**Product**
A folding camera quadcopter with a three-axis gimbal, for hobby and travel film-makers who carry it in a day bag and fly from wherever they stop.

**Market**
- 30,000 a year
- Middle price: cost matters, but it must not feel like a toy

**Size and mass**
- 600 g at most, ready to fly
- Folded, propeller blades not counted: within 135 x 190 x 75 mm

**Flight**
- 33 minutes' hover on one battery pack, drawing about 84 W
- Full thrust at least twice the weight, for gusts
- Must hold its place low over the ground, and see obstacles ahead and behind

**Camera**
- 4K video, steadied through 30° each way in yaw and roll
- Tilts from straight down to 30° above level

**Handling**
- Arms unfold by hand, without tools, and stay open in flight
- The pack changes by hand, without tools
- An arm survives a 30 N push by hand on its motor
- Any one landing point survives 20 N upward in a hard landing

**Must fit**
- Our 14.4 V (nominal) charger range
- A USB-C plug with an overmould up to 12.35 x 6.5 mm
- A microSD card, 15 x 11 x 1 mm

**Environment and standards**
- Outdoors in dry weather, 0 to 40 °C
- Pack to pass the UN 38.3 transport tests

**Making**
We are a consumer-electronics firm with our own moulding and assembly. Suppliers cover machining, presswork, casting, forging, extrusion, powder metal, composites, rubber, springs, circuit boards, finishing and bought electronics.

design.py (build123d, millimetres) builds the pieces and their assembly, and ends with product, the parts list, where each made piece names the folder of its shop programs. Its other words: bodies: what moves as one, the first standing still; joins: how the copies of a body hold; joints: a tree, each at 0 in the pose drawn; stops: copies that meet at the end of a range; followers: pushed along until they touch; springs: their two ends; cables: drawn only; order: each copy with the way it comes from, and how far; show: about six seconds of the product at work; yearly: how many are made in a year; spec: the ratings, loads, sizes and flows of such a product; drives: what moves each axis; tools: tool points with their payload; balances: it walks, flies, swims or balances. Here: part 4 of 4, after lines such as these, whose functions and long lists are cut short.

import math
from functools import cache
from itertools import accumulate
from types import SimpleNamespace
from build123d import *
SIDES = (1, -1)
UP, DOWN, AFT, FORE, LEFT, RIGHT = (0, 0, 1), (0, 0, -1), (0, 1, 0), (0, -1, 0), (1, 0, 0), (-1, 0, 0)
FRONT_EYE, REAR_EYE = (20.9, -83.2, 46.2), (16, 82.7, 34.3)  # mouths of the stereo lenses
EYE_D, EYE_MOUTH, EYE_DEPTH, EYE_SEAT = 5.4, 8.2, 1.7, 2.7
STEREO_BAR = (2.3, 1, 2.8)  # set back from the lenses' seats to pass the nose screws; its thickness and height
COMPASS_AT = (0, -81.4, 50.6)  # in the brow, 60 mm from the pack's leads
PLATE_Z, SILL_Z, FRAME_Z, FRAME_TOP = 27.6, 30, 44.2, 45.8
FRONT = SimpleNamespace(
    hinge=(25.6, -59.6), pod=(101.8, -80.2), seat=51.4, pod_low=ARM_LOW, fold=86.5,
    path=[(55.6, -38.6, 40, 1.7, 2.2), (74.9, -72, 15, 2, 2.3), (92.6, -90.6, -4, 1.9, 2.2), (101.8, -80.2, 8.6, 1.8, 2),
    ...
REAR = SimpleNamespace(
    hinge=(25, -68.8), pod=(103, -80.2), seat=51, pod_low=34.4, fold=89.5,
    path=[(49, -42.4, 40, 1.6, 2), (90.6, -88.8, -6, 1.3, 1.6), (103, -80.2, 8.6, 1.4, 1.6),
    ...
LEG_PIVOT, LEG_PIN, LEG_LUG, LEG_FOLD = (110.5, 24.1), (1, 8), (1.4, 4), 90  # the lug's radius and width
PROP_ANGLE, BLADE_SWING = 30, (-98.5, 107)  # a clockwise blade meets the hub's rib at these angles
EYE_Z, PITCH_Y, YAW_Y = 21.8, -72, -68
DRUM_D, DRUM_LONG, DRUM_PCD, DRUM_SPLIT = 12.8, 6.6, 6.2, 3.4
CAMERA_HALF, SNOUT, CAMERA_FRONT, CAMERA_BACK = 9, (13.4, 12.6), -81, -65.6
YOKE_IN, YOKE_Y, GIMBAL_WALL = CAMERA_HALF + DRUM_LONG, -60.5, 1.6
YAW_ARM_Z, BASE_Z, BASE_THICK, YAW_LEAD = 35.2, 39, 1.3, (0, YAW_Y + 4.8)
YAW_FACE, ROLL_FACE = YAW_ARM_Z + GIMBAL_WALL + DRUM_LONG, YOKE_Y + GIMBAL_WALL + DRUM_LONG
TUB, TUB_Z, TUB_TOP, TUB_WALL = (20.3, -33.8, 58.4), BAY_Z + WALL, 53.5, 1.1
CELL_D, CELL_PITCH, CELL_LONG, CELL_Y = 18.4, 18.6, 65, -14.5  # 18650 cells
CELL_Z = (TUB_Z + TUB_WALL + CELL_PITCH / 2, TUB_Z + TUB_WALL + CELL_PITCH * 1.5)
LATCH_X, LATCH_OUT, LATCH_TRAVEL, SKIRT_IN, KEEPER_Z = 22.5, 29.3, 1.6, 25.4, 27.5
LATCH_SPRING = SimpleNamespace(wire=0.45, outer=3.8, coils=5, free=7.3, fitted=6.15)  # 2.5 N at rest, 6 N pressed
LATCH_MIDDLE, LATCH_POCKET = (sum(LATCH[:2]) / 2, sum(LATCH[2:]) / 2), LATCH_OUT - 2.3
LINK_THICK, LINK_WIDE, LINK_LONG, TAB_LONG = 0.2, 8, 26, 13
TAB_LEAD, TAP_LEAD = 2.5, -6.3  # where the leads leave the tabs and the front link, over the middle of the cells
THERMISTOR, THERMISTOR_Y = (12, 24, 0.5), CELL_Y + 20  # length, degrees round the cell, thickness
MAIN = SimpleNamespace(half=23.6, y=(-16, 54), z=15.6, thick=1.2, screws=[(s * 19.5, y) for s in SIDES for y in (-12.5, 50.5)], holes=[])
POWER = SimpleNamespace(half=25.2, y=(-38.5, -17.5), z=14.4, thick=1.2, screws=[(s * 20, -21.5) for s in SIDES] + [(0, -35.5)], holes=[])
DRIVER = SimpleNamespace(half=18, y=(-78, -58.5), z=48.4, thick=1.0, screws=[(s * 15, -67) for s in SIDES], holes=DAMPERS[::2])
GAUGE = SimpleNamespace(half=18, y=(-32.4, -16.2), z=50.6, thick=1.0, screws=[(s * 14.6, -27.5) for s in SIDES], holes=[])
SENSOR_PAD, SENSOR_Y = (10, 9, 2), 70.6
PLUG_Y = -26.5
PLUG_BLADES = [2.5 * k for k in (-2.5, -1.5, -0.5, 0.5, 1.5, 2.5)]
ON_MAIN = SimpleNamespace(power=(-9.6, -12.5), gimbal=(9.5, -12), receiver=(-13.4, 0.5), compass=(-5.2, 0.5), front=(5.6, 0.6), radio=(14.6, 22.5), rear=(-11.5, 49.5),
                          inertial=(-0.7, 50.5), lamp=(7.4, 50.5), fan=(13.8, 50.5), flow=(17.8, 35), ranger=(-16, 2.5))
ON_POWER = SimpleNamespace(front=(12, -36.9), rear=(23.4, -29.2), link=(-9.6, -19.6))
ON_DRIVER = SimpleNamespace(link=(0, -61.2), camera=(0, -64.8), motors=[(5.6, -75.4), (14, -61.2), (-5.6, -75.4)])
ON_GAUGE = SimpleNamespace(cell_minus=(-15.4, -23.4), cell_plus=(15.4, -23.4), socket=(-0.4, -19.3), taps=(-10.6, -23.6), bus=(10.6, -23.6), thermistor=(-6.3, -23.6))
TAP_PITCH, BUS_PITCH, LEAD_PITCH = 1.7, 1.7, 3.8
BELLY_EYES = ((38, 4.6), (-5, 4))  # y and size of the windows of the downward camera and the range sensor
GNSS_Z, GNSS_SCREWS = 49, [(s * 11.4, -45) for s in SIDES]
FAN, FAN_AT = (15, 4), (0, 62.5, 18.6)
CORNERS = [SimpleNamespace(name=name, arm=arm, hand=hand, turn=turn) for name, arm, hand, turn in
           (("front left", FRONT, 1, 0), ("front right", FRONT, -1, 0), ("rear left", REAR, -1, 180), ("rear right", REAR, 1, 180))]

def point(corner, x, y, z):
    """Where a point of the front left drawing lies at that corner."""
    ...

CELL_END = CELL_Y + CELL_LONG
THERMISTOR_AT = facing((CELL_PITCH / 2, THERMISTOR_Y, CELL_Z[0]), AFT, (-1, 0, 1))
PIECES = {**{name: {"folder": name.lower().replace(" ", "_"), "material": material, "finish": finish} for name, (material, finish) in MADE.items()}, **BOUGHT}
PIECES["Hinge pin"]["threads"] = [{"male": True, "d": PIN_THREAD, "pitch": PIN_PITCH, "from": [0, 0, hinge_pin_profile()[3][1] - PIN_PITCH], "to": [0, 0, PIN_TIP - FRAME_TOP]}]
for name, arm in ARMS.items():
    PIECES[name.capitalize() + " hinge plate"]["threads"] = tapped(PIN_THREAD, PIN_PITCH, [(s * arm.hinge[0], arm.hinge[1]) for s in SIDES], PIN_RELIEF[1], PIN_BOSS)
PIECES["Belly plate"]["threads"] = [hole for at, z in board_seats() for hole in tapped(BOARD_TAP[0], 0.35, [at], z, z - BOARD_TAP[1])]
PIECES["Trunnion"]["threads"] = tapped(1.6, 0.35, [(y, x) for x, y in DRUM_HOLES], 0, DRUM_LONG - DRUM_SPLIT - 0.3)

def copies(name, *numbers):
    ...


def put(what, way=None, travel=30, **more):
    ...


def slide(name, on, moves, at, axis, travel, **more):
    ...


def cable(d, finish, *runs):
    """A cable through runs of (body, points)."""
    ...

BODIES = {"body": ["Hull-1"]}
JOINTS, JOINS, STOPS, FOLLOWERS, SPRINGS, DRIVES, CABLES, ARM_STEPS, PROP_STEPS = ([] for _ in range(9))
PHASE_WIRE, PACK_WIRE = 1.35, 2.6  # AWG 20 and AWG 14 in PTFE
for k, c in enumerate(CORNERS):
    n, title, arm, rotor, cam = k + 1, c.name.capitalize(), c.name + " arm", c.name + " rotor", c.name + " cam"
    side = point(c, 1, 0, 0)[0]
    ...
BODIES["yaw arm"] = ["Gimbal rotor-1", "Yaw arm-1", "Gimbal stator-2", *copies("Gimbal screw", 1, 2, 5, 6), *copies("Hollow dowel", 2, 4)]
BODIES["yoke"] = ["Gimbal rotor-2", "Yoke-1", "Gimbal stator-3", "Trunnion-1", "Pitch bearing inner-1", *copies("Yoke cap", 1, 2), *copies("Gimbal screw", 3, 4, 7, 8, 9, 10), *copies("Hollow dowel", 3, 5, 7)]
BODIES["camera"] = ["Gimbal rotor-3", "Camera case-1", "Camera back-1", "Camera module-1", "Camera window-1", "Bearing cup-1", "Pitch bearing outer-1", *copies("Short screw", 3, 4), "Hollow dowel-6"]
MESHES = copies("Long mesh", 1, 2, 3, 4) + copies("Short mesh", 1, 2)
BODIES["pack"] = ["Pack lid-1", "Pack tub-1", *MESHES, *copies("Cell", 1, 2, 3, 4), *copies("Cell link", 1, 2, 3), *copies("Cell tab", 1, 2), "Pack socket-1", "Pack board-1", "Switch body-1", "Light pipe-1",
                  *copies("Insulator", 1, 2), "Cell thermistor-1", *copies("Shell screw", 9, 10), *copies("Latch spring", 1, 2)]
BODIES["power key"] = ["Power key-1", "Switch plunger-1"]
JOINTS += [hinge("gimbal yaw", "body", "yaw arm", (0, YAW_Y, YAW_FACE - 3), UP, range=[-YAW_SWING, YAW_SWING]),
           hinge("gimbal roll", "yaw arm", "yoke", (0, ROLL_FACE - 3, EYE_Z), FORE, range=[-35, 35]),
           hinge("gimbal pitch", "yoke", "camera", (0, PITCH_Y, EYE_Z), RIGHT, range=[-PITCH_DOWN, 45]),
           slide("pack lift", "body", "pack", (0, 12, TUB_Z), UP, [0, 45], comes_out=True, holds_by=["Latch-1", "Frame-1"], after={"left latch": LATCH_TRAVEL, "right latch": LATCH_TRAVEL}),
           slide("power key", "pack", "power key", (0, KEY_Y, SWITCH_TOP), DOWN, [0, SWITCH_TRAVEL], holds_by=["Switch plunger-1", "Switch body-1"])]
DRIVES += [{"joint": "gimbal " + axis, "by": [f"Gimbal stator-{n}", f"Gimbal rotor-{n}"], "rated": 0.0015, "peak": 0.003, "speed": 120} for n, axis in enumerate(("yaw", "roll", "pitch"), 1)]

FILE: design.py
for n, (name, s) in enumerate((("left latch", 1), ("right latch", -1)), 1):
    BODIES[name] = [f"Latch-{n}"]
    JOINTS.append(slide(name, "pack", name, (s * SKIRT_IN, *LATCH_MIDDLE), (-s, 0, 0), [0, LATCH_TRAVEL]))
    STOPS += [{"joint": name, "at": 0, "between": [f"Latch-{n}", "Pack lid-1"]}, {"joint": name, "at": LATCH_TRAVEL, "between": [f"Latch-{n}", "Pack tub-1"]}]
    SPRINGS.append({"copy": f"Latch spring-{n}", "from": ["pack", [s * (LATCH_POCKET - LATCH_SPRING.fitted), *LATCH_MIDDLE]], "to": [name, [s * LATCH_POCKET, *LATCH_MIDDLE]]})

JOINS += [[a, b, "glue"] for a, b in (
    ("Left tail lens-1", "Tail deck-1"), ("Right tail lens-1", "Tail deck-1"), ("Fan-1", "Hull-1"), ("Front stereo camera-1", "Hull-1"), ("Rear stereo camera-1", "Hull-1"),
    ("Downward camera-1", "Belly plate-1"), ("Range sensor-1", "Belly plate-1"), ("Thermal pad-1", "Processor-1"), ("Compass-1", "Hull-1"), ("Sensor pad-1", "Frame-1"),
    ("Inertial module-1", "Sensor pad-1"), ("Tail lamp-1", "Frame-1"), ("Yoke cap-1", "Yoke-1"), ("Yoke cap-2", "Yoke-1"), ("Bearing cup-1", "Camera case-1"), ("Camera back-1", "Camera case-1"),
    ("Camera module-1", "Camera case-1"), ("Camera window-1", "Camera case-1"), ("Light pipe-1", "Pack lid-1"), ("Pack socket-1", "Pack tub-1"), ("Cell-2", "Pack tub-1"), ("Cell-3", "Pack tub-1"),
    ("Cell-1", "Pack lid-1"), ("Cell-4", "Pack lid-1"), ("Pitch bearing outer-1", "Bearing cup-1"), ("Pitch bearing inner-1", "Trunnion-1"),
    ("Insulator-1", "Cell link-3"), ("Insulator-2", "Cell link-1"), ("Cell thermistor-1", "Cell-2"),
    *zip(copies("Foot pad", 1, 2, 3, 4), ["Hull-1", "Belly plate-1"] * 2), *[(m, "Pack lid-1") for m in MESHES])]
JOINS.append(["Port flap-1", "Hull-1", "press"])  # it is pulled open by a nail and then hangs on its tether
JOINS += [["Pack tub-1", "Pack lid-1", "weld"],
          ["Processor-1", "Main board-1", "solder"], ["Radio module-1", "Main board-1", "solder"], ["USB socket-1", "Main board-1", "solder"], ["Card socket-1", "Main board-1", "solder"], ["Pack plug-1", "Power board-1", "solder"], ["Switch body-1", "Pack board-1", "solder"], ["Power key-1", "Switch plunger-1", "rests"]]
JOINS += [[f"Hollow dowel-{n}", wall + "-1", "press"] for n, wall in enumerate(("Gimbal base", "Yaw arm", "Yoke", "Yaw arm", "Yoke", "Camera case", "Yoke"), 1)]
JOINS += [[damper, other, "snap"] for damper in copies("Damper", 1, 2, 3, 4) for other in ("Gimbal base-1", "Frame-1")]
JOINS += [[strip, f"Cell-{n}", "weld"] for strip, cells in (("Cell link-1", (1, 2)), ("Cell link-2", (3, 4)), ("Cell link-3", (2, 3)), ("Cell tab-1", (1,)), ("Cell tab-2", (4,))) for n in cells]  # by laser

# Supply rails
#   VBAT  14.4 V: 5.8 A in hover, 18 A at full thrust, and 32 A for the moments in which all four rotors speed up. Cells, the pack board's 40 A fuse and the switch
#         transistors in its plus lead (which also stop the drives), blade socket and plug, power board. The minus lead is never opened, so the data lines keep their ground.
#   +5V   1.7 A from the 2 A converter on the power board: gimbal board, fan, tail lamp, main board.
#   +3V3, +1V8, +1V1  from three converters on the main board: flight controller, radio, cameras and sensors; the processor's memory; its core.
# Loads
#   Each rotor motor: three phase leads from the 20 A controller in its pod, which three wires (VBAT, ground, throttle) and a plug join to the power board. The controller
#     chops VBAT down to the 4.6 to 7.5 V that the motor needs, so it draws less than the phases carry: 1.3 A for 3.6 in hover (8,600 rpm, 1.4 N), 4.3 A for 8 at full
#     thrust (13,400 rpm, 3.3 N). It is set to that speed, to 20 A in the phases and to 8 A from VBAT at most.
#   Each gimbal motor and its Hall sensor, 0.2 A and 0.4 A at its peak: a three-phase driver on the gimbal board, by a lead of its own with a plug.
#   Camera: sixteen micro-coaxial cores to the gimbal board, and from there to the main board. The plugs of camera and motors are threaded endwise through the hollow shafts.
#   Stereo cameras, downward camera, range sensor, receiver, compass, inertial module, lamp and fan: a lead each to a socket of the main board.
#   Antennas: a coaxial lead each from the radio module, beside the front harnesses.
#   Cell thermistor: two leads to the pack board.
# Sensor leads and flat cables have more cores than are drawn, and all leads a loop that lets the belly plate drop for unplugging
LEAD_Z, LOW_LEAD_Z, MOUTH = MAIN.z + MAIN.thick + 1.3, MAIN.z - 1.5, 3
DRIVER_TOP, DRIVER_GAP, SOCKET_TOP = DRIVER.z + DRIVER.thick, DRIVER.y[1] + 1.2, TUB_Z + TUB_WALL + 8
CAMERA_LEAD, MOTOR_LEAD = 1.2, 0.8


def ribbon(d, colours, points):
    """Cores side by side in the body."""
    return [cable(d, colour, ("body", [(x + (k - (len(colours) - 1) / 2) * (d + 0.05), y, z) for x, y, z in points])) for k, colour in enumerate(colours)]


def forward(socket, x, climb):
    """From a socket of the main board over the power board, and up in front of the bay."""
    return [(socket[0], socket[1] - MOUTH, LEAD_Z), (socket[0], socket[1] - MOUTH - 3, LEAD_Z + 0.6), (x, -20, 19.5), (x, -30, 19.5), (climb * 1.2, -34.4, 19.4), (climb, -37.2, 21), (climb, -37.8, 26)]


def over_frame(x):
    """Up through the front cable way, and forward under the satellite receiver."""
    return [(x, -38.6, 34), (x, -38.8, FRAME_TOP), (x, -40.4, FRAME_TOP + 1.4), (x, -44, FRAME_TOP + 1.4)]


def rearward(socket, x):
    """From a socket of the main board, and up behind the bay."""
    return [(socket[0], socket[1] + MOUTH, LEAD_Z), (socket[0], 57, LEAD_Z + 0.4), ((socket[0] + x) / 2, 60.6, LEAD_Z + 1.2), (x, 61, 23), (x, 61.6, 28)]


def round_driver(socket, x, shaft):
    """From a socket on the gimbal board, round the board's rear edge and forward under it, and down to the yaw motor."""
    return [(*socket, DRIVER_TOP + 0.8), ((socket[0] + x) / 2, socket[1] + 1.5, DRIVER_TOP + 2.2), (x, DRIVER_GAP - 1, DRIVER_TOP + 1.6), (x, DRIVER_GAP, DRIVER.z), (x, DRIVER_GAP - 1.6, FRAME_TOP + 0.8),
            (shaft[0], shaft[1] + 1.4, FRAME_TOP + 0.6), (*shaft, YAW_FACE + BASE_THICK), (*shaft, YAW_FACE)]


def round_yaw_arm(x):
    """From the yaw motor's shaft, round one side of the yaw arm, into the roll motor's."""
    s = math.copysign(1, x)
    return [(x, YAW_Y, YAW_ARM_Z), (x, YAW_Y + 3, 33.8), (x, -56.5, 33.8), (s * 5.4, -54.4, 32), (s * 6.6, -51.4, 29), (s * 3.4, -49.4, 25), (x, -49.6, 22.4), (x, ROLL_FACE + 1, EYE_Z)]


def from_gauge(pad, *points):
    """Down from a hole of the pack board."""
    return [(*pad, GAUGE.z), (*pad, GAUGE.z - 3), *points]


def either(at, pitch, s):
    return at[0] + s * pitch / 2, at[1]


CELL_MIDDLE = sum(CELL_Z) / 2
CABLES += [
    *ribbon(0.8, ("red", "red", "black", "black", *["white"] * 6), [(*ON_POWER.link, POWER.z + POWER.thick), (ON_POWER.link[0], -18.6, LEAD_Z - 0.4), (ON_MAIN.power[0], ON_MAIN.power[1] - MOUTH, LEAD_Z)]),
    cable(1.6, "black", ("body", [(*ON_MAIN.gimbal, MAIN.z + MAIN.thick + 0.8), *forward(ON_MAIN.gimbal, 12.2, 3)[1:], *over_frame(1.8), (2.6, DRIVER_GAP + 1.4, 47.2),
                                  (2.6, DRIVER_GAP, DRIVER_TOP), (2.6, DRIVER_GAP - 1.4, DRIVER_TOP + 1.4), (2.6, ON_DRIVER.link[1], DRIVER_TOP + 0.8)])),
    cable(1, "white", ("body", forward(ON_MAIN.receiver, -12, -3) + [(-3, -39, 36), (-3, -39, GNSS_Z)])),
    cable(0.8, "white", ("body", forward(ON_MAIN.compass, -10.4, -1) + [*over_frame(-1), (-4, DRIVER_GAP + 1.4, 47.2), (-4, DRIVER_GAP, DRIVER_TOP),
                                                                       (-3.6, -62, DRIVER_TOP + 2), (-3, -76, DRIVER_TOP + 2.2), (-3, COMPASS_AT[1] + 2.6, COMPASS_AT[2] + 0.8)])),
    cable(0.6, "orange", ("body", forward(ON_MAIN.front, 9.8, 5) + [*over_frame(3.5), *[(x, y, FRAME_TOP + 0.6) for x, y in ((9, -49), (13.5, -53.4), (18.4, -61), (18.4, -70), (16, FRONT_EYE[1] + EYE_SEAT + sum(STEREO_BAR[:2])))]])),
    cable(0.6, "orange", ("body", rearward(ON_MAIN.rear, -4) + [(-3, 64, 32.5), (-3, 74, 34), (-3, REAR_EYE[1] - EYE_SEAT - 1.2, REAR_EYE[2])])),
    cable(0.8, "white", ("body", rearward(ON_MAIN.inertial, -1) + [(-1, 63, 40), (-1, 63.2, 47), (-1, SENSOR_Y - 5.7, 49)])),
    cable(0.8, "red", ("body", rearward(ON_MAIN.lamp, 3) + [(3, 63, 40), (3.6, 63.2, 46), (6.2, 65, 47), (6.2, 72, 47), (6.2, 74.6, FRAME_TOP + 0.8)])),
    cable(0.8, "red", ("body", rearward(ON_MAIN.fan, 0)[:2] + [(9, 60, 15), (7, FAN_AT[1], 13)])),
    cable(0.8, "orange", ("body", [(3.5, BELLY_EYES[0][0], 12.2), (7, 37, 13), (9.5, ON_MAIN.flow[1], 13.8), (ON_MAIN.flow[0] - MOUTH, ON_MAIN.flow[1], LOW_LEAD_Z)])),
    cable(0.8, "orange", ("body", [(-4, BELLY_EYES[1][0], 11.6), (-7, -2, 12.4), (-8.5, ON_MAIN.ranger[1], 13.6), (ON_MAIN.ranger[0] + MOUTH, ON_MAIN.ranger[1], LOW_LEAD_Z)])),
    # The gimbal's leads: yaw, roll and pitch motor, then the camera.
    cable(MOTOR_LEAD, "black", ("body", round_driver(ON_DRIVER.motors[0], 5, YAW_LEAD))),
    cable(MOTOR_LEAD, "black", ("body", round_driver(ON_DRIVER.motors[1], 6.2, (-0.1, YAW_Y + 0.9))),
          ("yaw arm", [(-0.1, YAW_Y + 0.9, YAW_ARM_Z), (0, YAW_Y + 4, 32.8), (0, -57, 32.2), (0, ROLL_FACE - 1.6, 30.4), (0, ROLL_FACE - 1.6, EYE_Z + DRUM_D / 2)])),
    cable(MOTOR_LEAD, "black", ("body", round_driver(ON_DRIVER.motors[2], -2.2, (-0.7, YAW_Y))), ("yaw arm", round_yaw_arm(-0.7)),
          ("yoke", [(-0.7, YOKE_Y, EYE_Z), (-0.2, -61.7, 20.4), (4, -61.2, 19), (10, -61.5, 20), (13, -63.4, 21.4), (YOKE_IN - 1.6, PITCH_Y + DRUM_D / 2, EYE_Z)])),
    cable(CAMERA_LEAD, "black", ("body", round_driver(ON_DRIVER.camera, 0.5, (0.5, YAW_Y))), ("yaw arm", round_yaw_arm(0.5)),
          ("yoke", [(0.5, YOKE_Y, EYE_Z), (1.4, -61.8, 23.2), (5, -61.6, 25.9), (9, -60, 26.5), (12.6, -59.4, 26.4), (15.2, -59.6, 24.4), (17.8, -63.2, EYE_Z), (17.9, -68, EYE_Z), (17.9, PITCH_Y + 0.8, EYE_Z), (YOKE_IN, PITCH_Y, EYE_Z)]),
          ("camera", [(CAMERA_HALF, PITCH_Y, EYE_Z), (4.8, PITCH_Y, EYE_Z)])),
    # In the pack: cell leads, socket leads, data leads, taps and thermistor.
    *[cable(PACK_WIRE, colour, ("pack", from_gauge(pad, (s * 11.4, -18.4, CELL_MIDDLE + TAB_LEAD), *[(s * CELL_PITCH / 2, CELL_Y - out, CELL_MIDDLE + TAB_LEAD) for out in (1.6, LINK_THICK)])))
      for s, colour, pad in ((1, "red", ON_GAUGE.cell_plus), (-1, "black", ON_GAUGE.cell_minus))],
    *[cable(PACK_WIRE, colour, ("pack", from_gauge(either(ON_GAUGE.socket, LEAD_PITCH, s), (s * 3.4, -23, 39), (s * 5, PLUG_Y, SOCKET_TOP + 3), (s * 5, PLUG_Y, SOCKET_TOP)))) for s, colour in ((1, "red"), (-1, "black"))],
    *[cable(0.8, "blue", ("pack", from_gauge(either(ON_GAUGE.bus, BUS_PITCH, s), (6 + s * BUS_PITCH / 2, -28, 43), *[(s * PLUG_BLADES[3], PLUG_Y, SOCKET_TOP + up) for up in (5, 0)]))) for s in SIDES],
    cable(0.7, "white", ("pack", from_gauge(ON_GAUGE.taps, (-4, -19, 38), *[(0, CELL_Y - out, CELL_MIDDLE + TAP_LEAD) for out in (1.6, LINK_THICK)]))),
    *[cable(0.7, "white", ("pack", from_gauge(either(ON_GAUGE.taps, 2 * TAP_PITCH, s), *[(x, y, CELL_MIDDLE - 0.5) for x, y in ((s * 0.6 - 3, -20), (s * 0.6, -15), (s * 0.6, 44))], (s * 4, 49, CELL_MIDDLE), (s * 5.6, CELL_END, CELL_MIDDLE))))
      for s in SIDES],
    *[cable(0.5, "yellow", ("pack", from_gauge(either(ON_GAUGE.thermistor, TAP_PITCH, s), *[(x + s * 0.3, y, CELL_MIDDLE + 0.6) for x, y in ((-1.5, -19), (0, -15), (0, THERMISTOR_Y - 8))],
                                               (THERMISTOR_AT * Pos(CELL_D / 2 + THERMISTOR[2], s * 0.6, 0.5)).position))) for s in SIDES],
]

AIRFRAME_STEPS = [
    put("Hull-1"), put("Fan-1", UP, 60), put("Port flap-1", path=[[-5, 0, 0], [0, 0, -25]]),
    put("Front stereo camera-1", path=[[0, 1.5, 0], [0, 0, 25]]), put("Compass-1", UP),
    {"group": "belly", "steps": [
        put("Belly plate-1"), put(["Downward camera-1", "Range sensor-1"], UP),
        {"group": "main board", "steps": [put("Main board-1"), put(["Radio module-1", "USB socket-1"], UP), put(["Processor-1", "Card socket-1"], DOWN), put("Thermal pad-1", DOWN)]}, put("@main board", UP),
        {"group": "power board", "steps": [put("Power board-1"), put(["Pack plug-1", *copies("Harness socket", 1, 2, 3, 4)], UP)]}, put("@power board", UP), put(copies("Board screw", *range(1, 8)), UP)]},
    put("@belly", DOWN), put(copies("Shell screw", 1, 2, 3, 4), DOWN),
    put("Front hinge plate-1", UP, 40), put("Rear hinge plate-1", UP, 40), put("Rear stereo camera-1", path=[[0, -1.5, 0], [0, 0, 30]]),
    # Every lead to the lower boards is plugged in from above, while the hull is still open.
    *ARM_STEPS, put(copies("Harness plug", 1, 2, 3, 4), UP, 50), *[put(copies(name, 1, 2, 3, 4), UP) for name in ("Hinge spring", "Sliding cam")],
    # The frame carries the fixed cams and rests on the free springs. The pins, with thread locker, find the knuckles and draw it down.
    {"group": "frame", "steps": [put("Frame-1"), put(copies("Fixed cam", 1, 2, 3, 4), DOWN), put(["Sensor pad-1", "Tail lamp-1"], UP), put("Inertial module-1", UP)]},
    put("@frame", UP, 50), put(copies("Hinge pin", 1, 2, 3, 4), UP, 40), put(copies("Frame screw", 1, 2, 3, 4), UP, 40),
    {"group": "gimbal", "steps": [
        put("Gimbal base-1"), put("Hollow dowel-1", UP), put(["Gimbal stator-1", "Gimbal rotor-1"], DOWN), put(copies("Short screw", 1, 2), UP),
        put("Yaw arm-1", DOWN), put("Hollow dowel-4", DOWN), put(copies("Gimbal screw", 5, 6), DOWN),
        put(["Gimbal stator-2", "Gimbal rotor-2"], FORE), put("Hollow dowel-2", AFT), put(copies("Gimbal screw", 1, 2), AFT),
        put("Yoke-1", FORE), put("Hollow dowel-5", FORE), put(copies("Gimbal screw", 7, 8), FORE),
        {"group": "camera", "steps": [
            put("Camera case-1"), put("Hollow dowel-6", RIGHT), put(["Gimbal stator-3", "Gimbal rotor-3"], LEFT), put(copies("Short screw", 3, 4), RIGHT), put("Camera module-1", AFT),
            put("Camera window-1", FORE), put("Camera back-1", AFT), put("Bearing cup-1", RIGHT), put(["Pitch bearing inner-1", "Pitch bearing outer-1"], RIGHT), put("Trunnion-1", RIGHT)]},
        put("@camera", FORE), put("Hollow dowel-3", LEFT), put("Hollow dowel-7", RIGHT), put(copies("Gimbal screw", 3, 4), LEFT), put(copies("Gimbal screw", 9, 10), RIGHT),
        put("Yoke cap-1", LEFT), put("Yoke cap-2", RIGHT), put(copies("Damper", 1, 2), LEFT), put(copies("Damper", 3, 4), RIGHT)]},
    # The dampers' tails are pulled from above, and the gimbal's leads are plugged in on top of its board, before the deck covers them.
    put("@gimbal", DOWN, 50), put(["Satellite receiver-1", "Gimbal board-1"], UP), put(copies("Shell screw", 5, 6, 7, 8), UP),
    {"group": "tail deck", "steps": [put("Tail deck-1"), put(["Left tail lens-1", "Right tail lens-1"], AFT)]}, put("@tail deck", UP), put("Front deck-1", UP), put(copies("Deck screw", 1, 2, 3, 4, 5, 6), DOWN, 50),
    put(copies("Foot pad", 1, 2, 3, 4), DOWN), *PROP_STEPS,
]
PACK_STEPS = [
    put("Pack lid-1"), put(MESHES, DOWN, 40), put(["Power key-1", "Light pipe-1"], DOWN, 40),
    *[put(f"{name}-{n}", path=[[-s * 9, 0, 0], [0, 0, -30]]) for n, s in enumerate(SIDES, 1) for name in ("Latch", "Latch spring")],
    # All that is wired sits in the tub: the leads stand up through the board and are soldered from above, and the pack is tried before it is welded.
    {"group": "tub", "steps": [
        put("Pack tub-1"), put("Pack socket-1", UP, 40),
        {"group": "cells", "steps": [put("Cell-2"), put("Cell thermistor-1", UP), put("Cell-3", RIGHT), put("Cell-1", UP), put("Cell-4", UP), put(copies("Cell link", 1, 2), AFT),
                                     put(["Cell link-3", *copies("Cell tab", 1, 2)], FORE), put("Insulator-1", FORE), put("Insulator-2", AFT)]},
        put("@cells", UP, 50),
        {"group": "pack board", "steps": [put("Pack board-1"), put(["Switch body-1", "Switch plunger-1"], UP)]}, put("@pack board", UP), put(copies("Shell screw", 9, 10), UP)]},
    put("@tub", DOWN, 45),
]
# The pack is built first. Last, it is the pack that is pushed down into the airframe, its latches riding in on their ramps
ORDER = [*PACK_STEPS, {"group": "airframe", "steps": AIRFRAME_STEPS}, put("@airframe", DOWN, 50, aside={"Latch-1": [-LATCH_TRAVEL, 0, 0], "Latch-2": [LATCH_TRAVEL, 0, 0]})]

ROTORS = [c.name + " rotor" for c in CORNERS]


def flying(turns, **gimbal):
    return {"move": {**dict.fromkeys(ROTORS, 360 * turns + PROP_ANGLE), **{"gimbal " + axis: angle for axis, angle in gimbal.items()}}, "seconds": 0.8, "steady": True}


def folding(arm, **more):
    return {"move": {**{c.name + " fold": arm.fold for c in CORNERS if c.arm is arm}, **more}, "seconds": 0.9}


PARKED = {f"{c.name} blade {n}": way * point(c, c.hand, 0, 0)[0] * 85 for c in CORNERS for n, way in ((1, 1), (2, -1))}
SHOW = [flying(2, pitch=-90), flying(4, pitch=25, yaw=30), flying(6, pitch=0, yaw=-30, roll=20), flying(8, yaw=0, roll=0), {"move": PARKED, "seconds": 0.8},
        folding(REAR, **dict.fromkeys(("left leg", "right leg"), LEG_FOLD)), folding(FRONT)]
product = {
    "name": "Folding camera quadcopter", "yearly": 30000, "balances": True,
    "pieces": PIECES, "bodies": BODIES, "joins": JOINS, "joints": JOINTS, "stops": STOPS, "followers": FOLLOWERS, "springs": SPRINGS,
    "drives": DRIVES, "cables": CABLES, "order": ORDER, "show": SHOW,
    "tools": [{"on": "Camera case-1", "at": [0, CAMERA_FRONT, EYE_Z], "payload_kg": 0}],  # nothing is carried but the camera itself
    "spec": {"grams": 600, "size": [None, None, 73.6], "volts": 14.4, "watts": 84, "run_hours": 0.55,
             "loads": [{"on": "Motor bell-1", "newtons": 3.3, "way": list(UP)}, {"joint": "front left fold", "newtons": 30}, {"on": "Leg-1", "newtons": 20, "way": list(UP)}]},  # full thrust, a hand, a hard landing
}
